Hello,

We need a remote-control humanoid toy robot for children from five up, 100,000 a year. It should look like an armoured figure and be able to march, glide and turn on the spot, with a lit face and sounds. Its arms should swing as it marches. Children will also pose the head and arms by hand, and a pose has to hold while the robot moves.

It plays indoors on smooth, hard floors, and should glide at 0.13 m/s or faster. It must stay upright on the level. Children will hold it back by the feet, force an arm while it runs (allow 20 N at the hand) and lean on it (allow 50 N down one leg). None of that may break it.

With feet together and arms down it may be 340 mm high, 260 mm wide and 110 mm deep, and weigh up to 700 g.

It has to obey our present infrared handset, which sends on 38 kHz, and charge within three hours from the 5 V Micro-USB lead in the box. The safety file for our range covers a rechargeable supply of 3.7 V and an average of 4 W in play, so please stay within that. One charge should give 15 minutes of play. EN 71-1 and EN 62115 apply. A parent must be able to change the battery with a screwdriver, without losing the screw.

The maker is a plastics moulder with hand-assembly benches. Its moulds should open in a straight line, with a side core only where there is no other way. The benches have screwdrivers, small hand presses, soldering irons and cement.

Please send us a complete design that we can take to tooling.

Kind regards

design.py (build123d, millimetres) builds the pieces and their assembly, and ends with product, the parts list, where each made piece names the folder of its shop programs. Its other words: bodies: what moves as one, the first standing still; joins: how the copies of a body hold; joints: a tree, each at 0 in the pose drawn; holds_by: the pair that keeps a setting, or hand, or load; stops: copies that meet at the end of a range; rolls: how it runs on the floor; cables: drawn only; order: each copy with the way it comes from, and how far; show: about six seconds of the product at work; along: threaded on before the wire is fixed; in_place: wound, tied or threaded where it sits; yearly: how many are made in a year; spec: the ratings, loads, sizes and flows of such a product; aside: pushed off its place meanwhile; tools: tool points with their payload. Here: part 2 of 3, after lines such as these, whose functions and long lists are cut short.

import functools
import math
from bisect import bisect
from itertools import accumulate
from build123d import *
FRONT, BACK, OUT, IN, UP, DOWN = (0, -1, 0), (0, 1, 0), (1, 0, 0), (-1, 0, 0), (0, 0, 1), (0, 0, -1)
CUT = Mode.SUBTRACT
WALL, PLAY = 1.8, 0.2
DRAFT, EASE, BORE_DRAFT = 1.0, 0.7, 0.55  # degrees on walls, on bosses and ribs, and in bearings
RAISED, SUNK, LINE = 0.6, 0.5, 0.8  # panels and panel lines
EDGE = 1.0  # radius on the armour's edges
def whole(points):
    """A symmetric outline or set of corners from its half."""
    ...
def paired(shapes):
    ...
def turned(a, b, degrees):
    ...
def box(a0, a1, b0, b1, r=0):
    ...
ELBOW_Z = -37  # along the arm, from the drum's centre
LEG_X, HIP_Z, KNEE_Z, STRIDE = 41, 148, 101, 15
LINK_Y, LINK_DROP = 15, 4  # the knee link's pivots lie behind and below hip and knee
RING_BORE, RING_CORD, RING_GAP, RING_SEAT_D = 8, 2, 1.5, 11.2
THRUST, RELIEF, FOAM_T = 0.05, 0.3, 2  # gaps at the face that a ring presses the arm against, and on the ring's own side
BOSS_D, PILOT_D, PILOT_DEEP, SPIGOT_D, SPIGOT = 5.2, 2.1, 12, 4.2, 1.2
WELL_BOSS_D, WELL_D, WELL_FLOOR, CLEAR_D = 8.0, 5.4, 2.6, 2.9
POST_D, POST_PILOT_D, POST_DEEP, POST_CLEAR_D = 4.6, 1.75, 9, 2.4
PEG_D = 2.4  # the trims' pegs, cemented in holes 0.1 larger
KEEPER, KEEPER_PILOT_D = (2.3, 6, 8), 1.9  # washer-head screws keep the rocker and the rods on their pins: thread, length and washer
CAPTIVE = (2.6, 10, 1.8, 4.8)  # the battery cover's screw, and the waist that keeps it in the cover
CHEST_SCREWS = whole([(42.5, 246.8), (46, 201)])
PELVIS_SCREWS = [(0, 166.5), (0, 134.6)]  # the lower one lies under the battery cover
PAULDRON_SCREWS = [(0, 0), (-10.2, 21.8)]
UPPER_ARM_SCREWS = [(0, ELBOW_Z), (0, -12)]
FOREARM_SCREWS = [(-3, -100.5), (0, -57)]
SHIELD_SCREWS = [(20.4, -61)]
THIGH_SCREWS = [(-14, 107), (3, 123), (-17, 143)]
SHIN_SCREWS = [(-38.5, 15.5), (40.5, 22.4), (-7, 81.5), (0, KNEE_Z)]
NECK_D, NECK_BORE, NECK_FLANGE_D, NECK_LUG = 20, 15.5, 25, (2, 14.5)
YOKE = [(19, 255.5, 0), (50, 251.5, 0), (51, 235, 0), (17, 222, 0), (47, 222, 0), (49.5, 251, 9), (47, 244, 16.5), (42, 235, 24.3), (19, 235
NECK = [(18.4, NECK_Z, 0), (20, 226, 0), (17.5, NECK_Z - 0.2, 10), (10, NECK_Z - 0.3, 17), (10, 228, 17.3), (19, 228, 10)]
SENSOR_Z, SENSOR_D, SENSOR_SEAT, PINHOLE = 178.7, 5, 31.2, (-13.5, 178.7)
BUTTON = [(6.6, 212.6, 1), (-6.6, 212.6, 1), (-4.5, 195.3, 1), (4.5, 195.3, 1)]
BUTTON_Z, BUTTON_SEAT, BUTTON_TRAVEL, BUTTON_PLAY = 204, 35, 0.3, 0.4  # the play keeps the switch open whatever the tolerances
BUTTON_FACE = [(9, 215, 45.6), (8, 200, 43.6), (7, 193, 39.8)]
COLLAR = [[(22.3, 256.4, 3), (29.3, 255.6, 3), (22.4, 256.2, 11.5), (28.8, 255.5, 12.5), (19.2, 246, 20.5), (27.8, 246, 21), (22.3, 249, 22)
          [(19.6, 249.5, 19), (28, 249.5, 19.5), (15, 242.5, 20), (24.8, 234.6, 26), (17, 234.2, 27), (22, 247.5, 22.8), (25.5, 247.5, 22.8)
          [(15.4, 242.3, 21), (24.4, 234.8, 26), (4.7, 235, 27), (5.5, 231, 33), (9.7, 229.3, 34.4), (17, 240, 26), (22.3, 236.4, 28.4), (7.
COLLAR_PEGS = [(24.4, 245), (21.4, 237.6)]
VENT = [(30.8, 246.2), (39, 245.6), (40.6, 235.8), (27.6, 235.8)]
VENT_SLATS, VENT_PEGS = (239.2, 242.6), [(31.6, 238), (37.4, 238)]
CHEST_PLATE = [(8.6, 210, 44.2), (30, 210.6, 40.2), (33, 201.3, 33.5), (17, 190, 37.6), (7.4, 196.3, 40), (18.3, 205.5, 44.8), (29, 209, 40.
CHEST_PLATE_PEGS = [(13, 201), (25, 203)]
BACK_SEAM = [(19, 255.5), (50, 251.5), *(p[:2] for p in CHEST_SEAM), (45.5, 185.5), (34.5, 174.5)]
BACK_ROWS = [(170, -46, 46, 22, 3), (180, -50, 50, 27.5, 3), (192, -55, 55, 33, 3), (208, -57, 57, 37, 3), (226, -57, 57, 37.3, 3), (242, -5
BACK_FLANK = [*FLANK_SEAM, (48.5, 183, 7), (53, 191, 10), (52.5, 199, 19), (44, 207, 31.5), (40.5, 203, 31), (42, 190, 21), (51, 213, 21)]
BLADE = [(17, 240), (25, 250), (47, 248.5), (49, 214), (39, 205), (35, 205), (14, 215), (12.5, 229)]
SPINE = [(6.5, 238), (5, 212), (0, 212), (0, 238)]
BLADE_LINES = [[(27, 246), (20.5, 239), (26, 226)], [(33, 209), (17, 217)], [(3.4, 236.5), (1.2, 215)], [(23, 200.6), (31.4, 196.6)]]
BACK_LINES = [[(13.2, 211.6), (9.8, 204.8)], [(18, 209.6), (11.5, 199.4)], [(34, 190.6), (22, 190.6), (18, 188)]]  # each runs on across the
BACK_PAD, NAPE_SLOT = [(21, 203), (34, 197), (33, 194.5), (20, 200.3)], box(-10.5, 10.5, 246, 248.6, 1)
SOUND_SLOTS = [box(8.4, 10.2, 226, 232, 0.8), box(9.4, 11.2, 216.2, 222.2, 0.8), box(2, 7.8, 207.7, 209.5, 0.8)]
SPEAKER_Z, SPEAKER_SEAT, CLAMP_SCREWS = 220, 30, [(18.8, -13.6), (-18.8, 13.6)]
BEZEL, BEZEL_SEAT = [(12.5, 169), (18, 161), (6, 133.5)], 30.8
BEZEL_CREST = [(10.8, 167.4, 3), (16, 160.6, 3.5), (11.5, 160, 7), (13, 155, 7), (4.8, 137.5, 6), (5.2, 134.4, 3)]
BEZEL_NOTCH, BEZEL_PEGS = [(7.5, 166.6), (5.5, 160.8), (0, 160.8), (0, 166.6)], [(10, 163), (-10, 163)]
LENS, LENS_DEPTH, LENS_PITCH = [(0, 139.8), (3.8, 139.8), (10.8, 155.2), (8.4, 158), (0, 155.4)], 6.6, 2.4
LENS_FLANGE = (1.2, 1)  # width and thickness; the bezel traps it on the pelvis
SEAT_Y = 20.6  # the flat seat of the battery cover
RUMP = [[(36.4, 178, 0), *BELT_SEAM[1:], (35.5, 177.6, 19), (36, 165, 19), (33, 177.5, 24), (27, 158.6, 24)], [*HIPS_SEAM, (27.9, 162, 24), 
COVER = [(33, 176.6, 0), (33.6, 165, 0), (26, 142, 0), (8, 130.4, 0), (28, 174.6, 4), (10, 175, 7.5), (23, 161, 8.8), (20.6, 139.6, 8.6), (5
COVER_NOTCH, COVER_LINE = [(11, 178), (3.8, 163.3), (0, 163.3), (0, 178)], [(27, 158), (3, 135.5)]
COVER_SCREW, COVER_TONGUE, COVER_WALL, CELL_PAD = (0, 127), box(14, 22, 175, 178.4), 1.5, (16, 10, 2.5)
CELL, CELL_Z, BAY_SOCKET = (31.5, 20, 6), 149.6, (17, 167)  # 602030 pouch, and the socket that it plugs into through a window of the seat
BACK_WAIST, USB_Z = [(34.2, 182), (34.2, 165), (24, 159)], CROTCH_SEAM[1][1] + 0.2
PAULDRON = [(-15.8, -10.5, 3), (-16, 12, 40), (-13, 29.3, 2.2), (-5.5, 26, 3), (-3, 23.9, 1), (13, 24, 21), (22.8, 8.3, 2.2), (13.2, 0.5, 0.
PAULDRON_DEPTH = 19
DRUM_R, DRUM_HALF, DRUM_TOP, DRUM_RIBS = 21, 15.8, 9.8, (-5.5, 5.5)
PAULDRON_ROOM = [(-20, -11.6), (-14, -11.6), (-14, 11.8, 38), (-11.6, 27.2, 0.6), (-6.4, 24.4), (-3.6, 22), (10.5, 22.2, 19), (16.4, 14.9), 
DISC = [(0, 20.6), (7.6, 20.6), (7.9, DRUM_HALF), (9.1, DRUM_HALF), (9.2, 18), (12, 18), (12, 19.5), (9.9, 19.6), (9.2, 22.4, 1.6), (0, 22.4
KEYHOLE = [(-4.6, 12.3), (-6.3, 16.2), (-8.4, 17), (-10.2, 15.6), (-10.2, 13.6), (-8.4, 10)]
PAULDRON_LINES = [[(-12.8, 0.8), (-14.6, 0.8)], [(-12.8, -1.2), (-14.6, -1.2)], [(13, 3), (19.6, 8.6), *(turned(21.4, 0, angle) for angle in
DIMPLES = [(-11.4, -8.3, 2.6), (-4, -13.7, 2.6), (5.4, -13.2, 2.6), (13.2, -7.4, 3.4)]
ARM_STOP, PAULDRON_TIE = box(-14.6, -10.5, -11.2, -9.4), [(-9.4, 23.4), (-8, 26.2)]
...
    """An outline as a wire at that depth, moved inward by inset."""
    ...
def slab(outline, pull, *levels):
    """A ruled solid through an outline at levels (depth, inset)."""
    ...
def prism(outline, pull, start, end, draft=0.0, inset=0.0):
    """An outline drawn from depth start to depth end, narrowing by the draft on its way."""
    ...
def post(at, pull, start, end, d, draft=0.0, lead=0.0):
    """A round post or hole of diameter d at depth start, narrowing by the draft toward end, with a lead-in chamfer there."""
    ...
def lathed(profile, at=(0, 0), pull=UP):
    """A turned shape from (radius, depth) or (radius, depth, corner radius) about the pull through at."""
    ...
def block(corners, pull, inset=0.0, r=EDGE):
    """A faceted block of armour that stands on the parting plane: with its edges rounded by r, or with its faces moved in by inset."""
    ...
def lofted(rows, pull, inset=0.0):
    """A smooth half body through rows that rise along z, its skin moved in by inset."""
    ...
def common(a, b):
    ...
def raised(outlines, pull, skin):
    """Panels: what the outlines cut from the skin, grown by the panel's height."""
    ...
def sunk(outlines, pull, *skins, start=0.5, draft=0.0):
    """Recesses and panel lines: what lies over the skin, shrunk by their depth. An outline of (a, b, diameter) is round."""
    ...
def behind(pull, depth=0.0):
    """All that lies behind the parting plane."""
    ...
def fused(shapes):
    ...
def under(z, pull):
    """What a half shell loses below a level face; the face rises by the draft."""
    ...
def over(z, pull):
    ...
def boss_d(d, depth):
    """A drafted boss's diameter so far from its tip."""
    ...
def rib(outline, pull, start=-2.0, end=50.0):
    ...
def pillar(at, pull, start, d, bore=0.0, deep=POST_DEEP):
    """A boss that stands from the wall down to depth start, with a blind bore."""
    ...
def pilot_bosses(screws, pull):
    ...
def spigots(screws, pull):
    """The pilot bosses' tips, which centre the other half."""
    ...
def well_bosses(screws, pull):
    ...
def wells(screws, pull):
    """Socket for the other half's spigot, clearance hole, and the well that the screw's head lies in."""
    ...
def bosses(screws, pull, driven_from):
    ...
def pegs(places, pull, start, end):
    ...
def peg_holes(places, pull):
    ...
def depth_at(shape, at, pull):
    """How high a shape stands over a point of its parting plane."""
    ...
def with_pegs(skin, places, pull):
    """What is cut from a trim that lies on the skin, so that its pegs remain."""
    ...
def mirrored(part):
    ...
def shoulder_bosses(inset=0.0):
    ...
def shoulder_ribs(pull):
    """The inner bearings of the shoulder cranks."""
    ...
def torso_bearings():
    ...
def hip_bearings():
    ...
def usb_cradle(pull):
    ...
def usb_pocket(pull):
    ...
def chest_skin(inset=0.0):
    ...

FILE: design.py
@functools.cache
def back_skin(inset=0.0):
    crown = common(prism(whole(BACK_SEAM), BACK, -0.3, 42, 1.5 * DRAFT, inset), lofted(BACK_ROWS, BACK, inset))[0]
    crown = crown.cut(prism(box(-45, 45, 160, COVER[0][1] + PLAY), BACK, SEAT_Y - inset, 45, -DRAFT, -inset))
    rump = fused([block(whole(corners), BACK, inset) for corners in RUMP]).cut(behind(FRONT, inset - SEAT_Y))
    return fused([crown, rump, *(block(corners, BACK, inset) for corners in (whole(NECK), *paired([BACK_FLANK]))), *shoulder_bosses(inset)])


def make_back():
    screws, rim = CHEST_SCREWS + PELVIS_SCREWS, SPEAKER_D / 2
    seat = lathed([(rim - SPEAKER_RIM - 0.3, 45), (rim - SPEAKER_RIM, SPEAKER_SEAT), (rim + 0.1, SPEAKER_SEAT), (rim + 0.1, SPEAKER_SEAT - 1.1), (rim + 1.2, SPEAKER_SEAT - 1.1), (rim + 1.5, 45)], (0, SPEAKER_Z), BACK)
    (x, z), (bay_long, bay_wide, bay_high) = BAY_SOCKET, socket_size(*SOCKETS["cell"][:2])
    bay = box(x - bay_long / 2, x + bay_long / 2, z - bay_wide / 2, z + bay_wide / 2)
    inside = [*well_bosses(screws, BACK), *shoulder_ribs(BACK), seat, *(pillar((x, SPEAKER_Z + z), BACK, SPEAKER_SEAT - 1.2, POST_D, POST_PILOT_D) for x, z in CLAMP_SCREWS),
              *(pillar((x + a, z - b), BACK, SEAT_Y - bay_high, POST_D, POST_PILOT_D) for a, b in BAY_SCREWS),
              pillar(COVER_SCREW, BACK, SEAT_Y - CAPTIVE[1] + 0.5, BOSS_D + 0.4), rib(box(-1.6, 1.6, USB_Z + 1, PELVIS_SCREWS[1][1]), BACK, SEAT_Y - CAPTIVE[1] + 1),
              *usb_cradle(BACK), *(rib(o, BACK, 13) for o in paired([box(1.5, 2.9, HIP_Z + 1, HIP_Z + 8)]))]
    long, wide, _ = CELL
    pocket = [*paired([box(long / 2 + 0.6, long / 2 + 1.8, CELL_Z - 7, CELL_Z - 2)]), *paired([box(8, 13, CELL_Z + wide / 2 + 0.5, CELL_Z + wide / 2 + 1.7), box(4, 9, CELL_Z - wide / 2 - 1.7, CELL_Z - wide / 2 - 0.5)])]
    shaft_z, shaft_half = HIP_Z - LINK_DROP, SHAFT_RIBS[1][1] - 0.11
    with BuildPart() as back:
        add(back_skin())
        add(raised([*paired([BLADE, BACK_PAD]), whole(SPINE[:2])], BACK, lofted(BACK_ROWS, BACK, -0.9)))
        add(sunk(paired([stroke(line) for line in BLADE_LINES]), BACK, lofted(BACK_ROWS, BACK, -0.3)), mode=CUT)
        add(sunk([*(stroke(whole(line)) for line in BACK_LINES), NAPE_SLOT], BACK, lofted(BACK_ROWS, BACK, SUNK)), mode=CUT)
        add(back_skin(WALL).fuse(prism(whole(BACK_WAIST), BACK, -1, SEAT_Y - WALL, DRAFT)).cut(*inside), mode=CUT)
        add([behind(BACK), *torso_bearings(), hip_bearings(), *usb_pocket(BACK)], mode=CUT)
        add(prism(box(-32, 32, shaft_z - shaft_half, shaft_z + shaft_half), BACK, -1, LINK_Y + SHAFT_RIBS[0][0], EASE).cut(prism(box(-24, 24, 0, 300), BACK, -2, 30)), mode=CUT)  # tapered slots, in which the cross shafts seat without play
        add([*wells(screws, BACK), *(prism(o, BACK, 30, 50) for o in paired(SOUND_SLOTS)), prism(bay, BACK, SEAT_Y - WALL - 1, 30, -EASE, -PLAY),
             post(COVER_SCREW, BACK, SEAT_Y + 1, 5, PILOT_D + 0.1, EASE), post(COVER_SCREW, BACK, SEAT_Y + 1, SEAT_Y + COVER_WALL - CAPTIVE[3], CLEAR_D, EASE),
             *(prism(o, BACK, 10, SEAT_Y + COVER_WALL + PLAY, EASE, -2 * PLAY) for o in paired([box(*(p[0] for p in COVER_TONGUE[:2]), COVER[0][1] - 0.4, COVER_TONGUE[2][1] + 0.8)]))], mode=CUT)
        add([prism(o, BACK, SEAT_Y, SEAT_Y + 3) for o in pocket])
    return back.part


def make_battery_cover():
    notch, tab = whole(COVER_NOTCH[:2]), box(-3.6, 3.6, COVER_SCREW[1] - 3.6, COVER[3][1] + 1, 1.5)
    with BuildPart() as cover:
        add(block(whole(COVER), BACK))
        add(sunk(paired([stroke(COVER_LINE)]), BACK, block(whole(COVER), BACK, 0.4)), mode=CUT)
        add([prism(o, BACK, -1, COVER_WALL) for o in (tab, *paired([COVER_TONGUE]))])
        add(block(whole(COVER), BACK, COVER_WALL).cut(prism(notch, BACK, -3, 12, -DRAFT, -1.2)), mode=CUT)
        add([prism(notch, BACK, -3, 12, -DRAFT), post(COVER_SCREW, BACK, -2, 5, CAPTIVE[2] + 2 * PLAY), behind(BACK)], mode=CUT)
    return cover.part


def bezel_skin(inset=0.0):
    return block(whole([*((*p, 0) for p in BEZEL), *BEZEL_CREST]), FRONT, inset, 0.7)


def make_waist_bezel():
    with BuildPart() as bezel:
        add(bezel_skin())
        add(sunk([whole(BEZEL_NOTCH[:2])], FRONT, bezel_skin(SUNK)), mode=CUT)
        add(bezel_skin(1.5).cut(*(pillar(at, FRONT, -2, PEG_D + 1.4) for at in BEZEL_PEGS), prism(whole(LENS), FRONT, LENS_FLANGE[1], 10, -DRAFT, -LENS_FLANGE[0] - 0.1)), mode=CUT)
        add([prism(whole(LENS), FRONT, -1, 10, DRAFT, -0.2), behind(FRONT)], mode=CUT)
        add(pegs(BEZEL_PEGS, FRONT, 0, -WALL - 1))
    return bezel.part


def make_waist_lens():
    outline = whole(LENS)
    field = Face(contour(outline, FRONT, 0, 1.3))
    studs = [(x, z) for i in range(-8, 9) for k in range(15) if (i + k) % 2 and field.is_inside(spot(FRONT, x := i * LENS_PITCH / 2, z := LENS[0][1] + 1.6 + k * LENS_PITCH / 2))]
    with BuildPart() as lens:
        add([prism(outline, FRONT, 0, LENS_DEPTH - SUNK, DRAFT), prism(outline, FRONT, 0, LENS_FLANGE[1], DRAFT, -LENS_FLANGE[0])])
        add(prism(outline, FRONT, -1, LENS_DEPTH - SUNK - 1.2, DRAFT, 1.1), mode=CUT)
        add([slab([(x + 1.1, z), (x, z + 1.1), (x - 1.1, z), (x, z - 1.1)], FRONT, (LENS_DEPTH - SUNK, 0), (LENS_DEPTH, 0.6)) for x, z in studs])  # prisms that spread the light
    return lens.part


def make_power_button():
    top, foot = whole(BUTTON_FACE), BUTTON_SEAT - 1.2
    with BuildPart() as button:
        add(common(prism(BUTTON, FRONT, BUTTON_SEAT, 50, EASE), block(top, FRONT)))
        add(prism(BUTTON, FRONT, foot, BUTTON_SEAT, inset=-1.2))
        add(fused(common(prism(BUTTON, FRONT, foot - 1, 50, EASE, 1.3), block(top, FRONT, 1.4))).cut(pillar((0, BUTTON_Z), FRONT, 0, 3)), mode=CUT)
        add(post((0, BUTTON_Z), FRONT, foot, BOARD_SEAT + SWITCH_HIGH, 3.4))
    return button.part


def make_sensor_window():
    """A solid light guide: it takes the handset's beam from any side down to the receiver's lens."""
    r, foot = SENSOR_D / 2, BOARD_SEAT + RECEIVER_HIGH + 0.4 - SENSOR_SEAT
    with BuildPart() as window:
        add(lathed([(0, foot), (r - 0.7, foot), (r - 0.5, -1.4), (r + 1.2, -1.4), (r + 1.2, 0), (r, 0), (r - 0.1, 3.7, 1.4), (0, 3.7)]))
    return window.part


def make_light_pipe():
    """Brings the charging lamp's light up to the pinhole."""
    foot = BOARD_SEAT + LED_HIGH + 0.5 - (SENSOR_SEAT - 1)
    with BuildPart() as pipe:
        add(lathed([(0, foot), (1, foot), (1.3, 0), (0.72, 0), (0.68, 3.5), (0, 3.5)]))
    return pipe.part


def trim(shape, places):
    """An armour piece that lies on the chest, with its pegs."""
    with BuildPart() as piece:
        add(shape)
        add([with_pegs(chest_skin(), places, FRONT), behind(FRONT, 1)], mode=CUT)
    return piece.part


@functools.cache
def make_left_collar():
    return trim([block(corners, FRONT, r=0.6) for corners in COLLAR], COLLAR_PEGS)


@functools.cache
def make_left_chest_plate():
    return trim(block(CHEST_PLATE, FRONT, r=0.6), CHEST_PLATE_PEGS)


@functools.cache
def make_left_vent():
    slats = sunk([box(VENT[3][0], VENT[2][0], z - 0.4, z + 0.4) for z in VENT_SLATS], FRONT, block(YOKE, FRONT, -1.2))
    return trim(fused(raised([VENT], FRONT, block(YOKE, FRONT, -1.6))).cut(*slats), VENT_PEGS)


def make_right_collar():
    return mirrored(make_left_collar())


def make_right_chest_plate():
    return mirrored(make_left_chest_plate())


def make_right_vent():
    return mirrored(make_left_vent())


def make_speaker_clamp():
    with BuildPart() as clamp:
        with BuildSketch():
            Circle(SPEAKER_D / 2 + 1.2)
            SlotCenterPoint((0, 0), CLAMP_SCREWS[0], 6)
            Circle(SPEAKER_D / 2 - SPEAKER_RIM + 0.4, mode=CUT)
            with Locations(*CLAMP_SCREWS):
                Circle(POST_CLEAR_D / 2, mode=CUT)
        extrude(amount=WALL)
    return clamp.part

# ---------------------------------------------------------------- arms

def shoulder_cover(pull):
    plate, face, gap = PAULDRON_DEPTH - WALL, PAULDRON_DEPTH, THRUST if pull == FRONT else RELIEF
    with BuildPart() as cover:
        add(prism(PAULDRON, pull, 0, face, DRAFT))
        fillet(cover.faces().sort_by(Axis((0, 0, 0), pull))[-1].edges(), EDGE)
        add([prism([p[:2] for p in KEYHOLE], pull, face - 1, face + RAISED, inset=-1.4), post((0, 0), pull, face - 1, face + 0.3, 2 * DISC[1][0] + 2)])
        add([prism(KEYHOLE, pull, face - 0.2, face + 2, inset=0.2), *(prism(stroke(line), pull, face - SUNK, face + 2) for line in PAULDRON_LINES),
             *(post((x, z), pull, face - SUNK, face + 2, d) for x, z, d in DIMPLES)], mode=CUT)
        room = prism(PAULDRON_ROOM, pull, -1, plate, DRAFT).fuse(post((0, 0), pull, plate - 1, face + 1, 2 * DISC[1][0] + 1))
        add(room.cut(*bosses(PAULDRON_SCREWS[1:], pull, BACK), rib(ARM_STOP, pull), rib(stroke(PAULDRON_TIE, 3), pull)), mode=CUT)
        add([lathed([(r, depth + gap * (depth == DRUM_HALF), *rest) for r, depth, *rest in DISC], (0, 0), pull), *common(bosses(PAULDRON_SCREWS[:1], pull, BACK)[0], post((0, 0), pull, 0, DISC[0][1] + 0.5, 12))])
        add(post((0, 0), IN, 12, 20, CRANK_NECK_D + PLAY), mode=CUT)  # on the crank's neck, where it slips when the arm is turned by hand
        if pull == BACK:
            add(post((0, 0), pull, DRUM_HALF + RING_GAP, DISC[0][1] + 0.5, RING_SEAT_D, -EASE))
            add(wells(PAULDRON_SCREWS, pull), mode=CUT)
        else:
            add(spigots(PAULDRON_SCREWS, pull))
    return cover.part


def drum_skin(pull, inset=0.0):
    if pull == IN:
        return [block(whole(DRUM_INNER), pull, inset)]
    sides = prism(box(-DRUM_HALF, DRUM_HALF, -DRUM_R - 3, DRUM_TOP), pull, -0.5, DRUM_R + 2, DRAFT, inset)
    return [*common(post((0, 0), FRONT, -20, 20, 2 * (DRUM_R - inset)), sides), block(whole(FIN), pull, 0.75 * inset, 0.7)]


def upper_arm(pull):
    elbow, end, face = (0, ELBOW_Z), prism(BICEP_END, pull, -1, 25, -DRAFT), FORK_X[pull]
    cheek = TONGUE[pull] + (THRUST if pull == OUT else RELIEF)
    ear = lathed([(0, cheek), (FORK_R, cheek), (FORK_R - 0.3, face, 0.8), (5.6, face), (5.4, face - SUNK), (4.6, face - SUNK), (4.4, face), (0, face)], elbow, pull)
    with BuildPart() as arm:
        add([lofted(BICEP_ROWS, pull), *raised(BICEP_RIBS, pull, lofted(BICEP_ROWS, pull, -SUNK)), *drum_skin(pull)])
        if pull == OUT:
            add([s for y in DRUM_RIBS for s in common(post((0, 0), BACK, y - 0.6, y + 0.6, 2 * (DRUM_R + SUNK)), prism(box(-9, 9, -15, DRUM_TOP - 0.6), pull, 14, 25))])
        add([end, *sunk(BICEP_FLATS, pull, lofted(BICEP_ROWS, pull, 0.4))], mode=CUT)
        add(ear)
        room = lofted(BICEP_ROWS, pull, WALL).cut(end).fuse(*drum_skin(pull, WALL), post(elbow, pull, -1, face - WALL - 0.2, 2 * (FORK_R - 1.1), DRAFT))
        add([room.cut(*bosses(UPPER_ARM_SCREWS[1:], pull, IN)), behind(pull)], mode=CUT)
        add(common(bosses([elbow], pull, IN)[0], post(elbow, pull, 0, face - 1, 12)))
        add([pillar((0, 0), FRONT, -2, BOSS_D + 2 * PLAY), pillar((0, 0), BACK, -2, WELL_BOSS_D + PLAY)], mode=CUT)  # the shoulder covers' bosses are its pivot
        if pull == IN:
            add(post(elbow, pull, TONGUE[pull] + RING_GAP, face - 1, RING_SEAT_D, -EASE))
            add(wells(UPPER_ARM_SCREWS, pull), mode=CUT)
        else:
            add(spigots(UPPER_ARM_SCREWS, pull))
    return arm.part


def tongue(pull, inset=0.0):
    """The forearm's end that lies in the upper arm's fork."""
    with BuildSketch(Plane.YZ, mode=Mode.PRIVATE) as side:
        SlotCenterPoint((0, ELBOW_Z - 5), (0, ELBOW_Z), 2 * (TONGUE_R - inset))
    cheeks = prism(box(-TONGUE[IN], TONGUE[OUT], ELBOW_Z - 13, ELBOW_Z + 13), pull, -0.4, 12, DRAFT, inset)
    return common(Solid.extrude(Pos(-20, 0, 0) * side.sketch.face(), (40, 0, 0)), cheeks)


def forearm(pull):
    top, elbow = FOREARM_TOP[pull], (0, ELBOW_Z)
    notches = [s for side in (IN, OUT) for s in post(elbow, side, 0, 25, 2 * (FORK_R + 0.5)).cut(prism(box(-TONGUE[IN], TONGUE[OUT], -60, 0), pull, -1, 12, -DRAFT, 0.2)).solids()]
    with BuildPart() as arm:
        add(lofted(FOREARM_ROWS, pull).cut(over(top, pull), under(WRIST_Z, pull)))
        add([block(HAND, pull), *tongue(pull)])
        if pull == FRONT:
            add(block(THUMB, pull).cut(prism(THUMB_FREE, pull, -3, THUMB_DEPTH, DRAFT)))
        add([*sunk([FOREARM_GROOVE], pull, lofted(FOREARM_ROWS, pull, 0.6))], mode=CUT)
        room = lofted(FOREARM_ROWS, pull, WALL).cut(over(top - WALL, pull), under(WRIST_Z + WALL, pull)).fuse(block(HAND, pull, WALL).cut(under(FINGERS[0][1] + 3.3, pull)), block(PALM_ROOM[pull], pull, r=0))
        if pull == FRONT:
            pockets = [prism(o, pull, 3, 15, -2 * DRAFT).cut(post(elbow, OUT, -20, 20, WELL_BOSS_D + 3.4)) for o in TONGUE_POCKETS]
            add([*pockets, room.fuse(prism(box(WALL - TONGUE[IN], TONGUE[OUT] - WALL, top - 3, top + 1.2), pull, -1, TONGUE_R - WALL, DRAFT)).cut(*pilot_bosses(FOREARM_SCREWS, pull))], mode=CUT)
        else:
            cheeks = [rib(box(*sorted((way * (TONGUE[side] - WALL), way * (TONGUE[side] - 0.3))), ELBOW_Z - FORK_R + 1, ELBOW_Z + 12), pull) for way, side in ((-1, IN), (1, OUT))]
            add([*notches, room.cut(*cheeks).fuse(*tongue(pull, WALL)).cut(*well_bosses(FOREARM_SCREWS, pull))], mode=CUT)
        add([behind(pull), prism(FINGER_ROOT, pull, -1, 2 * FINGER_WIDE, EASE, -PLAY), post(SHIELD_PEG, pull, 5, 25, PEG_D + 0.2),
             pillar(elbow, OUT, -2, BOSS_D + 2 * PLAY), pillar(elbow, IN, -2, WELL_BOSS_D + PLAY)], mode=CUT)  # the fork's bosses are the elbow's pin
        add(pegs([FINGER_PEG], pull, 2 * FINGER_WIDE, 2 * FINGER_WIDE - FINGER_PEG_LONG))
        if pull == BACK:
            add(wells(FOREARM_SCREWS, pull), mode=CUT)
        else:
            add(spigots(FOREARM_SCREWS, pull))
    return arm.part


def finger_hole(pull, end=15):
    return post(FINGER_PEG, pull, 2 * FINGER_WIDE - FINGER_PEG_LONG - 0.3, end, PEG_D + 0.05, -EASE)


def plain_fingers():
    knuckle = FINGERS[3][1]
    with BuildPart() as fingers:
        add([slab(FINGERS, BACK, (y, 0.6), (y + 0.6, 0), (y + FINGER_WIDE - 0.6, 0), (y + FINGER_WIDE, 0.6)) for y in (k * FINGER_WIDE for k in range(-2, 2))])
        add(common(prism(PALM, BACK, -1, 1), prism([(1, knuckle), (0.7, knuckle + 12), (-0.7, knuckle + 12), (-1, knuckle)], OUT, -25, 5)))
        flank = [(2 * FINGER_WIDE, knuckle), (2 * FINGER_WIDE - 0.3, knuckle + 16), (15, knuckle + 16), (15, knuckle - 4), (2 * FINGER_WIDE - 0.1, knuckle - 4)]
        add([prism(o, OUT, -25, 5) for o in paired([flank])], mode=CUT)  # draft
    return fingers.part


def make_fingers():
    with BuildPart() as fingers:
        add(plain_fingers())
        add([finger_hole(FRONT), finger_hole(BACK)], mode=CUT)
    return fingers.part


@functools.cache
def shield_skin(pull, inset=0.0):
    return fused([block(corners, pull, inset, 0.7) for corners in (SHIELD, SHIELD_TIP, BAND, BAND_PAD)])


def shield(pull):
    cross = whole([(0.3, 1.3), (0.3, 0.3), (1.3, 0.3), (1.3, -0.3), (0.3, -0.3), (0.3, -1.3)])
    crosses = [[(x + a, z + b) for a, b in cross] for x, z in SHIELD_HEADS]
    rings = [post(at, pull, 0.5, 40, 5.2).cut(post(at, pull, 0, 41, 4)).cut(shield_skin(pull, 0.4)) for at in SHIELD_HEADS]
    frame = prism(BAND_PANEL, pull, 1, 40, inset=-LINE).cut(prism(BAND_PANEL, pull, 0, 41), shield_skin(pull, 0.4))
    sleeve = lofted(FOREARM_ROWS, pull, -PLAY)
    with BuildPart() as half:
        add([shield_skin(pull), block(SHIELD_RIB, pull, r=0.4)])
        add(sunk([SHIELD_VENT], pull, shield_skin(pull, 0.7), *(prism(stroke(line, 1.2), pull, 0, 80) for line in SHIELD_LOUVRES)), mode=CUT)
        add([*sunk([*crosses, *map(stroke, SHIELD_LINES)], pull, shield_skin(pull, 0.4)), *rings, frame], mode=CUT)
        room = fused([block(corners, pull, WALL) for corners in (SHIELD, BAND, BAND_PAD)]).fuse(prism(SHIELD_ROOM, pull, -1, 21.4, DRAFT), block([*SHIELD_TIP, *((x - 4, z, depth) for x, z, depth in SHIELD_TIP)], pull, WALL))
        add(room.cut(*bosses(SHIELD_SCREWS, pull, BACK), pillar(SHIELD_PEG, pull, 0, PEG_D + 1.6), pillar(BAND_PEG, pull, -2, PEG_D + 2)), mode=CUT)
        add([sleeve, block(HAND, pull, -PLAY), prism([(y * pull[1], z) for y, z in SHIELD_NOTCH], OUT, 10, 30), behind(pull)], mode=CUT)
        add(pegs([SHIELD_PEG], pull, (depth := depth_at(sleeve, SHIELD_PEG, pull)) + 1, depth - 2.4))
        if pull == BACK:
            add([*wells(SHIELD_SCREWS, pull), post(BAND_PEG, pull, -1, 3, PEG_D + 0.1)], mode=CUT)
        else:
            add([*spigots(SHIELD_SCREWS, pull), *pegs([BAND_PEG], pull, 0, -2.6)])
    return half.part


@functools.cache
def make_left_shoulder_front():
    return shoulder_cover(FRONT)


def make_right_shoulder_front():
    return mirrored(make_left_shoulder_front())


@functools.cache
def make_left_shoulder_back():
    return shoulder_cover(BACK)


def make_right_shoulder_back():
    return mirrored(make_left_shoulder_back())


@functools.cache
def make_left_upper_arm_outer():
    return upper_arm(OUT)


def make_right_upper_arm_outer():
    return mirrored(make_left_upper_arm_outer())


@functools.cache
def make_left_upper_arm_inner():
    return upper_arm(IN)


def make_right_upper_arm_inner():
    return mirrored(make_left_upper_arm_inner())


@functools.cache
def make_left_forearm_front():
    return forearm(FRONT)


def make_right_forearm_front():
    return mirrored(make_left_forearm_front())


@functools.cache
def make_left_forearm_back():
    return forearm(BACK)


def make_right_forearm_back():
    return mirrored(make_left_forearm_back())


@functools.cache
def make_left_shield_front():
    return shield(FRONT)


def make_right_shield_front():
    return mirrored(make_left_shield_front())


@functools.cache
def make_left_shield_back():
    return shield(BACK)


def make_right_shield_back():
    return mirrored(make_left_shield_back())


# ---------------------------------------------------------------- legs

def groin(inset=0.0):
    """The flat on the thigh's inner side that clears the pelvis."""
    return prism([(-GROIN_X, 170), (-GROIN_X, GROIN_Z), (-GROIN_X - 15, GROIN_Z - 12), (-GROIN_X - 15, 170)], BACK, -40, 40, inset=-inset)


def hub_key(pull, start, end, grow=0.0):
    """The hip hub's key, with two flats."""
    d, flats = (size + 2 * grow for size in HUB_KEY)
    return common(post((0, 0), pull, start, end, d, DRAFT), prism(box(-flats / 2, flats / 2, -d, d), pull, start - 1, end + 1, DRAFT, -math.tan(math.radians(DRAFT))))[0]


def thigh(pull):
    knee, floor = (0, KNEE_Z), LEG_X - HUB_X[5]
    marks = [*(stroke(line, 0.7) for line in THIGH_LINES), *THIGH_DIMPLES * (pull == OUT)]
    inside = [*bosses(THIGH_SCREWS, pull, IN), post(knee, pull, KNEE_X - WALL, 30, 2 * (KNEE_EAR[1][0] + 1), -DRAFT)]
    hollows = [prism(THIGH_END, pull, -1, 25, -DRAFT), post(knee, pull, KNEE_X, 30, 2 * (KNEE_EAR[1][0] + 0.5), -DRAFT), prism(KNEE_SLOT, pull, -1, LINK_HALF + 0.6, DRAFT),
               *sunk(marks, pull, lofted(THIGH_ROWS, pull, 0.4), start=-1, draft=EASE)]
    with BuildPart() as half:
        add(lofted(THIGH_ROWS, pull))
        if pull == IN:
            ledge = prism(box(-9, 9, HIP_AXLE[0] / 2 + PLAY, 12), OUT, GROIN_X - floor, 20)  # the hub is screwed to it; the motor's plug passes below
            inside += [groin(WALL), Pos(-GROIN_X, 0, HIP_Z) * hub_key(OUT, 0.5, GROIN_X - floor + WALL, 2.2)]
            hollows += [groin(), prism(HIP_WINDOW, pull, -1, 25, -DRAFT), Pos(-GROIN_X, 0, HIP_Z) * hub_key(OUT, -1, GROIN_X + 1, 0.08).cut(ledge)]
        else:
            inside += [pillar((0, HIP_Z), pull, 3, HIP_AXLE[0] + 4.2, HUB_BORE + 0.3, HIP_AXLE[1] / 2 + 0.6 - LEG_X - 3)]
            hollows += [prism(HIP_WINDOW, pull, -1, LINK_HALF + 1, DRAFT), *peg_holes([(ACCENT_Y + y, z) for places in ACCENT_PEGS.values() for y, z in places], pull)]
        add(hollows, mode=CUT)
        add([lofted(THIGH_ROWS, pull, WALL).cut(*inside), behind(pull)], mode=CUT)
        add(pillar(knee, pull, -2, (WELL_BOSS_D if pull == IN else BOSS_D) + PLAY), mode=CUT)  # the shin's bosses are the knee's pin
        if pull == IN:
            add([*wells(THIGH_SCREWS, pull), post((0, HIP_Z + HUB_SCREW_Z), pull, 0, 3, POST_CLEAR_D)], mode=CUT)
        else:
            add(spigots(THIGH_SCREWS, pull))
    return half.part


def accent(name):
    """A pad on the hip's outer corner; it is the same from both ends, and so fits both legs."""
    outline, places = ([(ACCENT_Y + y, z) for y, z in points] for points in (whole(ACCENTS[name]), ACCENT_PEGS[name]))
    with BuildPart() as pad:
        add(common(prism(outline, OUT, 1, 30, DRAFT), lofted(THIGH_ROWS, OUT, -ACCENT_T)))
        add(with_pegs(lofted(THIGH_ROWS, OUT, -0.05), places, OUT), mode=CUT)
    return pad.part


def make_upper_hip_accent():
    return accent("upper")


def make_lower_hip_accent():
    return accent("lower")


def on_case(s, w=0.0):
    """Where a point of the gear case lies in the leg: s along the case from the wheel's axle, w across it."""
    y, z = turned(s, w, 180 - CASE_TILT)
    return WHEEL_Y + y, WHEEL_D / 2 + z


def shin_skin(pull, inset=0.0):
    calf = common(prism(CALF, pull, -0.3, 30, 1.5 * DRAFT, inset), lofted(CALF_ROWS, pull, inset))
    ankle = block(ANKLE, pull, inset).fuse(block(ANKLE_FIN, pull, inset))
    ankle = ankle.cut(over(ANKLE_ROOM_TOP, pull)) if inset else ankle.fuse(block(HEEL_LUG, pull))
    return ankle.fuse(*calf, *(block(corners, pull, inset) for corners in (SOLE, INSTEP, SHANK, GUARD, HEEL))).cut(under(SOLE_Z + inset, pull))


def shin(pull):
    knee, link, way = (0, KNEE_Z), (LINK_Y, KNEE_Z - LINK_DROP), pull[0]
    lug_seats = [face + CASE_END_PLAY + way * CASE_X for face in (CASE_DEPTH[UP if pull == OUT else DOWN], CRADLE_DEPTH)]
    inside = [*bosses(SHIN_SCREWS[:-1], pull, IN), prism(EAR_WEB, pull, KNEE_EAR[0][1], 30), pillar(link, pull, LINK_HALF + PLAY, KNEE_PIN[0] + 2.8), *(pillar(at, pull, ROLLER_HALF + PLAY, POST_D) for at in ROLLERS),
              *(pillar(on_case(s), pull, seat, CASE_LUG_D + 2.6, CASE_LUG_D + 0.2, 20) for s, seat in zip(CASE_LUGS, lug_seats))]
    openings = [prism(box(y - ROLLER_D / 2 - 0.5, y + ROLLER_D / 2 + 0.5, 0, SOLE_Z + WALL + 0.9), pull, -1, ROLLER_HALF + PLAY, DRAFT) for y, _ in ROLLERS]
    openings += [post(link, pull, 0, KNEE_PIN[1] / 2 + 0.3, boss_d(KNEE_PIN[0], KNEE_PIN[1] / 2), EASE), post(link, pull, KNEE_CORE_DEEP, 0, KNEE_CORE_D, -EASE),
                 *(post(at, pull, 0, ROLLER_PIN / 2 + 0.3, PIN_D + 0.1) for at in ROLLERS)]
    if pull == OUT:
        openings.append(prism(box(WHEEL_Y - 11.5, WHEEL_Y + 11.5, 0, SOLE_Z + WALL + 0.9), pull, -1, CASE_X + WHEEL_Z + WHEEL_WIDE + 1, DRAFT))
    else:
        openings.append(prism(box(WHEEL_Y - 7, WHEEL_Y + 7, 0, SOLE_Z + WALL + 1), pull, -1, CASE_DEPTH[DOWN] - CASE_X + 0.6, DRAFT))
    y, z, d = HEEL_DISC
    with BuildPart() as half:
        add(shin_skin(pull).cut(over(SHIN_TOP, pull)))
        add(post((y, z), pull, 15, depth_at(half.part, (y, z), pull) + 1, d, 3, 0.5))
        add(sunk([CALF_POCKET], pull, lofted(CALF_ROWS, pull, 0.8)), mode=CUT)
        add([shin_skin(pull, WALL).fuse(prism(SHIN_ROOM, pull, -1, 13.7, DRAFT), block(HEEL_ROOM, pull, r=0)).cut(*inside), behind(pull), *openings, prism(LINK_SLOT, pull, -1, LINK_HALF + PLAY, DRAFT),
             prism(EAR_RELIEF, pull, 10, KNEE_EAR[0][1])], mode=CUT)
        add([lathed(KNEE_EAR, knee, pull), *common(bosses([knee], pull, IN)[0], post(knee, pull, 0, KNEE_EAR[0][1] + 1, 12))])
        if pull == IN:
            add(wells(SHIN_SCREWS, pull), mode=CUT)
        else:
            add(lathed(box(*KNEE_RING, KNEE_EAR[-1][1] - SUNK, 25), knee, pull), mode=CUT)
            add(spigots(SHIN_SCREWS, pull))
    return half.part


@functools.cache
def make_left_thigh_outer():
    return thigh(OUT)


def make_right_thigh_outer():
    return mirrored(make_left_thigh_outer())


@functools.cache
def make_left_thigh_inner():
    return thigh(IN)


def make_right_thigh_inner():
    return mirrored(make_left_thigh_inner())


@functools.cache
def make_left_shin_outer():
    return shin(OUT)


def make_right_shin_outer():
    return mirrored(make_left_shin_outer())


@functools.cache
def make_left_shin_inner():
    return shin(IN)


def make_right_shin_inner():
    return mirrored(make_left_shin_inner())


# ---------------------------------------------------------------- walking linkage

def strut(long, eye, shank, thick, bore):
    """A link with two eyes, drafted both ways from its middle; the bores have a lead-in."""
    mouth = boss_d(bore, thick / 2) / 2
    with BuildPart() as link:
        with BuildSketch():
            with Locations((0, 0), (long, 0)):
                Circle(eye / 2)
            Rectangle(long, shank, align=(Align.MIN, Align.CENTER))
        extrude(amount=thick / 2, both=True, taper=DRAFT)
        add([lathed([(0, 0), (bore / 2, 0), (mouth, thick / 2 - 0.4), (mouth + 0.4, thick / 2), (0, thick / 2)], (x, 0), side) for x in (0, long) for side in (UP, DOWN)], mode=CUT)
    return link.part


def make_knee_link():
    return strut(HIP_Z - KNEE_Z, LINK_EYE_D, LINK_THICK, 2 * LINK_HALF, LINK_PIN_D + LINK_PLAY)


def make_arm_rod():
    return strut(math.hypot(*ROD_RUN), ROD_EYE_D, 6, ROD_X[1] - ROD_X[0], ROD_PIN_D + PLAY)


def rocker_pilot(end=20):
    return post((0, 0), UP, ROCKER_Z + ROCKER_T - KEEPER[1] - 0.8, end, KEEPER_PILOT_D, -EASE)


def plain_hip_frame():
    """Holds the hip axle, and carries the rocker's pin and the cross shafts that the knee links hang on."""
    shaft, link_x = (LINK_Y, -LINK_DROP), LEG_X - LINK_HALF - PLAY
    ribs = [box(LINK_Y - a, LINK_Y + a, -LINK_DROP - b, -LINK_DROP + b) for a, b in SHAFT_RIBS]
    with BuildPart() as frame:
        add([prism(FRAME, OUT, 0, FRAME_HALF), post((0, 0), OUT, 0, HUB_X[0] - PLAY, AXLE_BOSS_D, DRAFT)])
        add([*(prism(o, OUT, 0, link_x, EASE) for o in ribs), post(shaft, OUT, 0, link_x, boss_d(LINK_PIN_D + 0.2, 0.8 * link_x), 0.8 * EASE), post(shaft, OUT, link_x, LEG_X + LINK_HALF, LINK_PIN_D + 0.04, BORE_DRAFT, 0.8)])
        add(post((0, 0), OUT, 0, HUB_X[0], HIP_AXLE[0] - 0.12, -BORE_DRAFT), mode=CUT)
        mirror(about=Plane.YZ)
        add([post((0, 0), UP, HIP_AXLE[0] / 2 + 1, ROCKER_Z + ROCKER_T + PLAY, ROCKER_PIN_D, lead=0.4), post((0, 0), UP, ROCKER_Z - 1.4, ROCKER_Z, ROCKER_PIN_D + 4)])
    return frame.part


def make_hip_frame():
    with BuildPart() as frame:
        add(plain_hip_frame())
        add(rocker_pilot(), mode=CUT)
    return frame.part


def make_hip_axle():
    return steel_pin(*HIP_AXLE[::-1])

def make_left_hip_hub():
    """Sleeve keyed to the thigh, with a pin for the arm's rod, a ball for the rocker and two prongs that end the stride."""
    start, near, far, collar, shoulder, end = HUB_X
    (wide, floor), (rib_y, rib_z), bore, core = HUB_GROOVE, SHAFT_RIBS[1], HUB_BORE / 2, HUB_CORE_D / 2
    below = math.degrees(math.atan2(LINK_DROP + rib_z, LINK_Y - rib_y)) - 0.6  # the cross shaft's lower edge, less what the draft takes
    prongs = [[turned(y, z, STRIDE - 0.4) for y, z in PRONG], [turned(y, -z, -below - STRIDE) for y, z in PRONG]]
    levers = [stroke([(0, 0), HIP_PIN], 5.6), box(-BALL_NECK / 2, BALL_NECK / 2, 0, BALL_Z)]
    with BuildPart() as hub:
        add([post((0, 0), OUT, BALL_X, start, HUB_COLLAR_D, EASE, 0.4), post((0, 0), OUT, BALL_X, collar, HUB_COLLAR_D, EASE), post((0, 0), OUT, collar, shoulder, HUB_D, EASE), hub_key(OUT, shoulder, end)])
        add([*(prism(o, OUT, BALL_X, x, EASE) for o in levers for x in (near, far)), *(prism(o, OUT, BALL_X, x, EASE) for o in prongs for x in (near, PRONG_END))])
        add(common(Pos(BALL_X, 0, BALL_Z) * Solid.make_sphere(BALL_D / 2, Plane.YZ), prism(box(-9, 9, 0, 20), OUT, near, far)))
        add([*(post(HIP_PIN, OUT, BALL_X, x, ROD_PIN_D + 2.2, EASE) for x in (near, ROD_X[0] - PLAY)), post(HIP_PIN, OUT, ROD_X[0] - PLAY, ROD_X[1] + PLAY, ROD_PIN_D, EASE, 0.3)])
        add([lathed([(0, start), (core + 0.2, start), (core, collar - 2.5), (bore, collar), (0, collar)], (0, 0), OUT), post((0, 0), OUT, collar, end, HUB_BORE, -BORE_DRAFT), post(HIP_PIN, OUT, ROD_X[1] + 1, far - 1.5, KEEPER_PILOT_D + 0.1, EASE),
             post((0, HUB_SCREW_Z), OUT, end, shoulder + 1, POST_PILOT_D + 0.1, EASE), prism(box(-wide / 2, wide / 2, -12, -floor, 0.5), OUT, far + 2, end + 1, -EASE)], mode=CUT)
    return hub.part


def make_right_hip_hub():
    return mirrored(make_left_hip_hub())


def make_rocker():
    (inner, outer), jaw = ROCKER_SLOT, BALL_D / 2 + 0.1
    with BuildPart() as rocker:
        with BuildSketch():
            RectangleRounded(2 * (outer + ROCKER_RIM - 0.6), 2 * (jaw + ROCKER_RIM), 3)
        extrude(amount=ROCKER_T, taper=EASE)
        add([*(prism(o, UP, 0, ROCKER_T, -EASE) for o in paired([box(inner, outer, -jaw, jaw, 0.6)])), post((0, 0), UP, 0, ROCKER_T, ROCKER_PIN_D + PLAY, -EASE)], mode=CUT)
    return rocker.part


def make_shoulder_crank():
    """Shaft through the torso's side, with the lever that the rod rocks; an O-ring under its head presses the shoulder covers against the journal's end."""
    near, far, flange_from, flange_to, step, head_from, end = CRANK_X
    shaft, flange, journal, neck, head = (d / 2 for d in (CRANK_D, CRANK_FLANGE_D, CRANK_JOURNAL_D, CRANK_NECK_D, CRANK_HEAD_D))
    profile = [(0, far - 0.5), (shaft, far - 0.5), (shaft, flange_from), (flange, flange_from + 0.2), (flange, flange_to - 0.2), (journal, flange_to), (journal, step - 0.1), (neck, step),
               (neck, head_from), (head, head_from + 0.1), (head, end - 0.5), (0, end)]
    pockets = [box(CRANK_RIB_X[1] + 1.6, flange_from - 0.6, -1.5, 1.5, 1), box(flange_to - 0.6, head_from - 0.2, -1.5, 1.5, 0.8), box(far + 0.4, CRANK_RIB_X[1], -1.8, 1.8, 1)]
    with BuildPart() as crank:
        add([lathed(profile, (0, 0), OUT), post((ARM_LEVER, 0), OUT, far - 0.5, CRANK_RIB_X[0] - 0.3, ROD_PIN_D, lead=0.4)])
        add([prism(box(near, far, -shaft - 0.5, ARM_LEVER + 3), side, 0, shaft + 0.3, DRAFT) for side in (UP, DOWN)])
        add([prism(o, side, WALL / 2, 12, -DRAFT) for o in pockets for side in (UP, DOWN)], mode=CUT)
    return crank.part


# ---------------------------------------------------------------- foot drive

def gear_face(teeth, shift, phase=0.0):
    """An involute gear's outline, 20 degrees, with rounded roots; the pinions' tips are topped."""
    pitch = MODULE * teeth / 2
    base, root, tip = pitch * math.cos(PRESSURE), pitch + MODULE * (shift - 1.25), pitch + MODULE * min(1 + shift, 1.1)
    flank = [(r, math.degrees(tooth_angle(teeth, shift, r))) for r in (base + (tip - base) * k for k in (0, 0.45, 1))]
    corner = [(root + ROOT_R * (1 - math.sin(t)), flank[0][1] + math.degrees(ROOT_R * (1 - math.cos(t)) / root)) for t in (0, math.pi / 4, math.pi / 2)]
    edges = []
    for k in range(teeth):
        middle = phase + 360 * k / teeth
        for way in (-1, 1):
            side, foot = ([turned(r, 0, middle + way * a) for r, a in points] for points in (flank, corner))
            edges += [Edge.make_three_point_arc(*side), Edge.make_line(side[0], foot[0]), Edge.make_three_point_arc(*foot)]
        edges += [Edge.make_line(turned(tip, 0, middle - flank[-1][1]), side[-1]), Edge.make_line(foot[-1], turned(root, 0, middle + 360 / teeth - corner[-1][1]))]
    return Face(Wire(edges))


def tooth_angle(teeth, shift, r):
    """Half a tooth's thickness at radius r, in radians."""
    here = math.acos(min(MODULE * teeth / 2 * math.cos(PRESSURE) / r, 1))
    return (math.pi / 2 + 2 * shift * math.tan(PRESSURE) - BACKLASH / 2 / MODULE) / teeth + math.tan(PRESSURE) - PRESSURE - math.tan(here) + here


def pinion(low, high):
    return Solid.extrude(Pos(0, 0, low) * gear_face(PINION_TEETH, SHIFT), (0, 0, high - low))


def spur(face):
    return Solid.extrude(gear_face(GEAR_TEETH, -SHIFT, 180 / GEAR_TEETH), (0, 0, face))


def make_motor_pinion():
    with BuildPart() as gear:
        add(pinion(0, PINION_LONG))
        add(post((0, 0), UP, -1, 9, PIN_D - 0.05), mode=CUT)
    return gear.part


def make_crown_gear():
    bottom, root, tip = CROWN_Z
    sections = []
    for r in CROWN_R:  # at each radius the tooth is the rack that rolls on the pinion there
        rolling = r * PINION_TEETH / CROWN_TEETH
        slope = math.tan(math.acos(MODULE * PINION_TEETH / 2 * math.cos(PRESSURE) / rolling))
        half = math.pi * r / CROWN_TEETH - rolling * tooth_angle(PINION_TEETH, SHIFT, rolling) - BACKLASH * 0.75
        sections.append(contour(whole([(half - (z + rolling) * slope, z) for z in (tip, root)]), OUT, r))
    with BuildPart() as gear:
        add([post((0, 0), UP, bottom, root, 2 * CROWN_R[1] + 0.4), pinion(root, GEAR_Z + GEAR_FACE + 0.1)])
        with PolarLocations(0, CROWN_TEETH, 180 / CROWN_TEETH):
            add(Solid.make_loft(sections, ruled=True))
        add(post((0, 0), UP, -9, 9, PIN_D + 0.1), mode=CUT)
    return gear.part


def make_compound_gear():
    with BuildPart() as gear:
        add([spur(GEAR_FACE), pinion(GEAR_FACE, GEAR_STEP + OUTPUT_FACE + 0.1)])
        add(post((0, 0), UP, -1, 9, PIN_D + 0.1), mode=CUT)
    return gear.part


def make_output_gear():
    """It runs loose on the clutch hub, whose noses lie in the notches of its hollow side."""
    with BuildPart() as gear:
        add(spur(OUTPUT_FACE))
        with BuildSketch():
            Circle(CLUTCH_ROOM_R)
            with PolarLocations(0, CLUTCH_NOTCHES):
                add(Face(contour(CLUTCH_NOSE, UP, 0, -0.02)))
        extrude(amount=CLUTCH_T, mode=CUT)
        add(post((0, 0), UP, 0, OUTPUT_FACE, CLUTCH_BARREL_D + 0.1), mode=CUT)
    return gear.part


def make_clutch_hub():
    """Pressed on the axle; two arms point each way round, so that it slips alike forward and backward."""
    (inner, outer), pitch = CLUTCH_ARM, 360 / CLUTCH_NOTCHES
    with BuildPart() as hub:
        with BuildSketch():
            Circle(outer)
            Circle(inner, mode=CUT)
            for angle in (2 * pitch, 3 * pitch, -2 * pitch, -3 * pitch):
                add(Face(contour([turned(*p, angle) for p in CLUTCH_NOSE], UP, 0)))
            Rectangle(CLUTCH_GAP, 3 * outer, mode=CUT)
            Rectangle(inner + outer, CLUTCH_SPOKE)
        extrude(amount=CLUTCH_T)
        add([post((0, 0), UP, 0, OUTPUT_FACE + 0.1, CLUTCH_BARREL_D, lead=0.1), post((0, 0), UP, 0, CROWN_Z[0] - OUTPUT_Z, CLUTCH_BARREL_D, EASE, 0.2)])
        add(post((0, 0), UP, -12, 9, PIN_D - 0.06), mode=CUT)
    return hub.part


def motor_section(low, high, grow):
    """The can's outline along the case, from s = low to high."""
    return common(post((0, 0), OUT, low, high, MOTOR_D + 2 * grow), prism(box(low - 1, high + 1, -20, 20), UP, -MOTOR_FLATS / 2 - grow, MOTOR_FLATS / 2 + grow))[0]


def gear_case(pull):
    """Half a gear case: x runs from the wheel's axle to the motor, z along the axle."""
    depth, stations, end = CASE_DEPTH[pull], [k * CENTRES for k in range(4)], MOTOR_S + MOTOR_LONG
    if pull == DOWN:
        spacers = {stations[1]: -GEAR_Z - GEAR_STEP + PLAY, stations[2]: -GEAR_Z + PLAY, stations[3]: THRUST - CROWN_Z[0]}  # the last one holds the crown in mesh
    else:
        top = OUTPUT_Z + OUTPUT_FACE + 0.1 + PLAY
        spacers = {stations[0]: top - PLAY, stations[1]: top, stations[2]: top - GEAR_STEP, stations[3]: GEAR_Z + GEAR_FACE + 0.1 + PLAY}
    tub, tunnel = box(-CASE_R, stations[3] + CASE_R, -CASE_R, CASE_R, CASE_R - 0.2), box(stations[3], MOTOR_S + 3, -5.2, 5.2)
    ends = [prism(box(MOTOR_S - CASE_WALL - grow, end + CASE_WALL + grow, -20, 20), pull, 0, 12, DRAFT, inset) for grow, inset in ((0.2, 0), (0.2, CASE_WALL))]
    with BuildPart() as case:
        add([prism(tub, pull, 0, depth, DRAFT), prism(tunnel, pull, 0, 5.2, DRAFT), *common(motor_section(40, end + 3, CASE_WALL + 0.1), ends[0])])
        for s, w in CASE_SCREWS:
            add([prism(box(s - POST_D / 2, s + POST_D / 2, *sorted((w + math.copysign(POST_D / 2, w), math.copysign(4, w))), POST_D / 2 - 0.1), pull, 0, CASE_TAB if pull == UP else 5.6, DRAFT, -0.2)])
        add([post((s, 0), pull, CASE_DEPTH[DOWN] - 1, CASE_LUG_Z[pull], CASE_LUG_D, DRAFT, 0.4) for s in CASE_LUGS])
        add([prism(tub, pull, -1, depth - CASE_WALL, DRAFT, CASE_WALL - 0.1), prism(box(stations[3], MOTOR_S - CASE_WALL - 0.2, -3.8, 3.8), pull, -1, 3.8, DRAFT), *common(motor_section(40, end + 3, 0.1), ends[1]),
             post((0, 0), OUT, MOTOR_S - 3, end + 3, MOTOR_BOSS_D + 0.1), *(prism(box(end - 1, end + 3, w - 1.4, w + 1.4), pull, -1, 2, DRAFT) for w in (MOTOR_TAB[0], -MOTOR_TAB[0]))], mode=CUT)
        add([post((s, 0), pull, depth - CASE_WALL, tip, 4.2 if s else 6, DRAFT) for s, tip in spacers.items()])
        if pull == UP:
            add(post((0, 0), pull, spacers[stations[0]] + GATE_ROOM_DEEP, OUTPUT_Z, GATE_ROOM_D, -DRAFT), mode=CUT)
        add([post((s, 0), pull, depth, depth + PIN_CAP, 4.2, lead=0.4) for s in stations[1:]])  # caps that shut the pins in
        add([post((0, 0), pull, -2, 12, PIN_D + 0.1), *(post((s, 0), pull, depth, -3, PIN_D + 0.04, -0.6) for s in stations[1:]),
             *(post(at, pull, -1, 9, POST_CLEAR_D if pull == UP else boss_d(POST_PILOT_D, 1), EASE) for at in CASE_SCREWS),
             post((CASE_LUGS[1], 0), pull, MOTOR_FLATS / 2 + CASE_WALL, 14, PIN_D)], mode=CUT)
    return case.part


def make_gear_case():
    return gear_case(DOWN)


def make_gear_case_lid():
    return gear_case(UP)


def make_axle():
    return steel_pin(AXLE_LONG)


def tyre_seat(d, wide, ridge, keys=0):
    """A rim's outside, about its middle plane: the ridge that keeps the tyre on, and the keys that drive it."""
    r, (high, thick) = d / 2, ridge
    half = [(wide / 2, 0), (wide / 2, r - 0.4), (wide / 2 - 0.4, r - 0.05), (thick / 2, r), (thick / 2 - 0.3, r + high), (0, r + high + 0.02)]
    seat = lathed([(r, z) for z, r in whole(half)])
    key = [Rot(0, 0, 360 * (k + 0.5) / keys) * prism(box(r - 1, r + high - 0.2, -RIM_KEY_W / 2, RIM_KEY_W / 2), side, 0, wide / 2, EASE) for k in range(keys) for side in (UP, DOWN)]
    return fused([seat, *key])


def soft_tyre(d, rim_d, wide, ridge, keys=0):
    r = d / 2
    with BuildPart() as ring:
        add(lathed([(0, -wide / 2), (r - 0.1, -wide / 2, 0.5), (r, 0), (r - 0.1, wide / 2, 0.5), (0, wide / 2)]))
        add(tyre_seat(STRETCH * rim_d, wide + 1, ridge, keys), mode=CUT)
    return ring.part


def make_wheel():
    """About the tyre's middle plane."""
    rim, hub, half, web = RIM_D / 2, 2.6, WHEEL_WIDE / 2, 0.8
    with BuildPart() as wheel:
        add(tyre_seat(RIM_D, WHEEL_WIDE, RIM_RIDGE, RIM_KEYS))
        add([post((0, 0), side, web, half + 1, 2 * (rim - 1.5), -2 * DRAFT) for side in (UP, DOWN)], mode=CUT)
        add([post((0, 0), side, web, half, 2 * hub + 0.2, 2 * DRAFT) for side in (UP, DOWN)])
        Hole(PIN_D / 2 - 0.025)
        with PolarLocations((rim + hub - 1.4) / 2, 5):
            Hole(1.8)
    return wheel.part


def make_tyre():
    return soft_tyre(WHEEL_D, RIM_D, WHEEL_WIDE, RIM_RIDGE, RIM_KEYS)


def make_roller():
    with BuildPart() as roller:
        add([tyre_seat(ROLLER_RIM_D, ROLLER_WIDE, ROLLER_RIDGE), *(post((0, 0), side, 0, ROLLER_HALF, POST_D, DRAFT) for side in (UP, DOWN))])
        Hole(PIN_D / 2 + 0.1)
    return roller.part


def make_roller_tyre():
    return soft_tyre(ROLLER_D, ROLLER_RIM_D, ROLLER_WIDE, ROLLER_RIDGE)


# ---------------------------------------------------------------- boards and bought parts

def bare_board(outline, holes, tie_holes=()):
    with BuildPart() as board:
        add(prism(outline, UP, 0, BOARD_T))
        with Locations(*holes):
            Hole(POST_CLEAR_D / 2)
        for at in tie_holes:
            with Locations(at):
                Hole(TIE_HOLE_D / 2)
    return board.part


def make_main_board():
    return bare_board(MAIN_BOARD, BOARD_SCREWS)


def make_lamp_board():
    return bare_board(LAMP_BOARD, LAMP_SCREWS, TIE_HOLES)


def make_bay_board():
    return bare_board(BAY_BOARD, BAY_SCREWS, [(x, BAY_TIE) for x, _ in TIE_HOLES])


def tapping_screw(d, long, head_d, head_h):
    with BuildPart() as screw:
        add(lathed([(0, -long), (0.1 * d, -long), (d / 2, 0.8 * d - long), (d / 2, 0), (head_d / 2, 0), (head_d / 2, head_h, 0.45 * head_h), (0, head_h)]))
        with Locations((0, 0, head_h)):
            for angle in (0, 90):
                Box(0.55 * head_d, 0.2 * d, head_h, rotation=(0, 0, angle), mode=CUT)
    return screw.part


def make_shell_screw():
    return tapping_screw(2.6, 8, 4.9, 2.16)


def make_small_screw():
    return tapping_screw(2.2, 6.5, 4.2, 1.83)


def make_keeper_screw():
    d, long, washer = KEEPER
    with BuildPart() as screw:
        add([tapping_screw(d, long, 4.2, 1.8), post((0, 0), UP, 0, 0.6, washer)])
    return screw.part


def make_captive_screw():
    d, long, waist, free = CAPTIVE
    with BuildPart() as screw:
        add(tapping_screw(d, long, 4.9, 2.16))
        add(lathed(box(waist / 2, d, -free, 0)), mode=CUT)
    return screw.part


def steel_pin(long, d=PIN_D):
    with BuildPart() as pin:
        Cylinder(d / 2, long, align=(Align.CENTER, Align.CENTER, Align.MIN))
        chamfer(pin.edges().filter_by(GeomType.CIRCLE), d / 10)
    return pin.part


def make_gear_pin():
    return steel_pin(GEAR_PIN)


def make_knee_pin():
    return steel_pin(*KNEE_PIN[::-1])


def make_roller_pin():
    return steel_pin(ROLLER_PIN)


def o_ring(bore):
    with BuildPart() as ring:
        Torus((bore + RING_CORD) / 2, RING_CORD / 2)
    return ring.part


def make_crank_ring():
    return o_ring(CRANK_NECK_D)


def make_arm_ring():
    return o_ring(RING_BORE)


def make_neck_washer():
    with BuildPart() as washer:
        Cylinder(NECK_FLANGE_D / 2, FOAM_T, align=(Align.CENTER, Align.CENTER, Align.MIN))
        Hole((NECK_D - 0.5) / 2)  # it grips the neck while the head is laid in
    return washer.part


def make_lamp_tie():
    """Through a lamp board or the bay's board, and over the wires on its back."""
    (wide, thick), (head, high), (x, y) = TIE, TIE_HEAD, TIE_HOLES[0]
    loop = box(-x - thick / 2, x + thick / 2, -WIRE_D - thick, BOARD_T + thick, thick + 0.2)
    with BuildPart() as tie:
        add([prism(loop, BACK, y - wide / 2, y + wide / 2), prism(box(-head / 2, head / 2, y - head / 2, y + head / 2, 0.6), DOWN, WIRE_D + 0.2, WIRE_D + high)])
        add(prism(loop, BACK, y - head, y + head, inset=thick), mode=CUT)
    return tie.part


def make_motor_tie():
    """Round the gear case, and over the motor's two wires on its +y side."""
    (wide, thick), (head, high), case = TIE, TIE_HEAD, CASE_WALL + 0.1
    r = MOTOR_D / 2 + case
    wires = box(r - 2, r + WIRE_D, -WIRE_D - 0.2, WIRE_D + 0.2, 0.4)
    with BuildPart() as tie:
        add([motor_section(-wide / 2, wide / 2, case + thick), prism(wires, OUT, -wide / 2, wide / 2, inset=-thick), prism(box(-r - high, 0.5 - r, -head / 2, head / 2, 0.6), OUT, -head / 2, head / 2)])
        add([motor_section(-head, head, case), prism(wires, OUT, -head, head)], mode=CUT)
    return tie.part


def make_motor():
    """Along x, its front face at 0 and its shaft toward -x."""
    spread, long = MOTOR_TAB
    with BuildPart() as motor:
        add(motor_section(0, MOTOR_LONG - MOTOR_CAP, 0))
        fillet(motor.faces().sort_by(Axis.X)[0].edges(), 0.9)
        add([motor_section(MOTOR_LONG - MOTOR_CAP, MOTOR_LONG, -0.5), post((0, 0), OUT, -MOTOR_BOSS_H, MOTOR_LONG + long / 2, MOTOR_BOSS_D),
             *(prism(box(w - 0.2, w + 0.2, -1, 1), OUT, MOTOR_LONG, MOTOR_LONG + long) for w in (spread, -spread))])
        add(post((0, 0), OUT, -3, 2.6, PIN_D + 0.04), mode=CUT)
    return motor.part


def make_motor_shaft():
    with BuildPart() as shaft:
        add(post((0, 0), OUT, 2.5, -MOTOR_SHAFT, PIN_D, lead=0.2))
    return shaft.part


def make_speaker():
    rim, floor, seat = SPEAKER_D / 2, SPEAKER_FLOOR / 2, SPEAKER_D / 2 - SPEAKER_RIM
    low, neck = -SPEAKER_GASKET, seat - 0.8
    with BuildPart() as basket:
        add(lathed([(0, -SPEAKER_TRAY), (floor, -SPEAKER_TRAY), (neck, low), (seat, low), (seat, 0), (rim, 0), (rim, low - 0.5), (neck + 0.5, low - 0.5), (floor + 0.4, -SPEAKER_TRAY - 0.5),
                    (SPEAKER_CUP / 2, -SPEAKER_TRAY - 0.5), (SPEAKER_CUP / 2, -SPEAKER_H, 0.5), (0, -SPEAKER_H)]))
        with PolarLocations(SPEAKER_TAGS, 6):
            Hole(1.5)
        with Locations((0, -SPEAKER_TAGS, -SPEAKER_TRAY - 0.8)):
            Box(6, 5, 0.6)  # solder tags
    return basket.part


def make_speaker_cone():
    seat, low = SPEAKER_D / 2 - SPEAKER_RIM, -SPEAKER_GASKET
    film = [(seat - 0.02, low), (seat - 1, low), (seat - 2, low + 0.3), (seat - 3.3, low), (5.8, 0.6 - SPEAKER_TRAY), (3, 1.7 - SPEAKER_TRAY), (0, 2 - SPEAKER_TRAY)]
    with BuildPart() as cone:
        add(lathed([*film, *((r, z + 0.25) for r, z in film[::-1])]))
    return cone.part
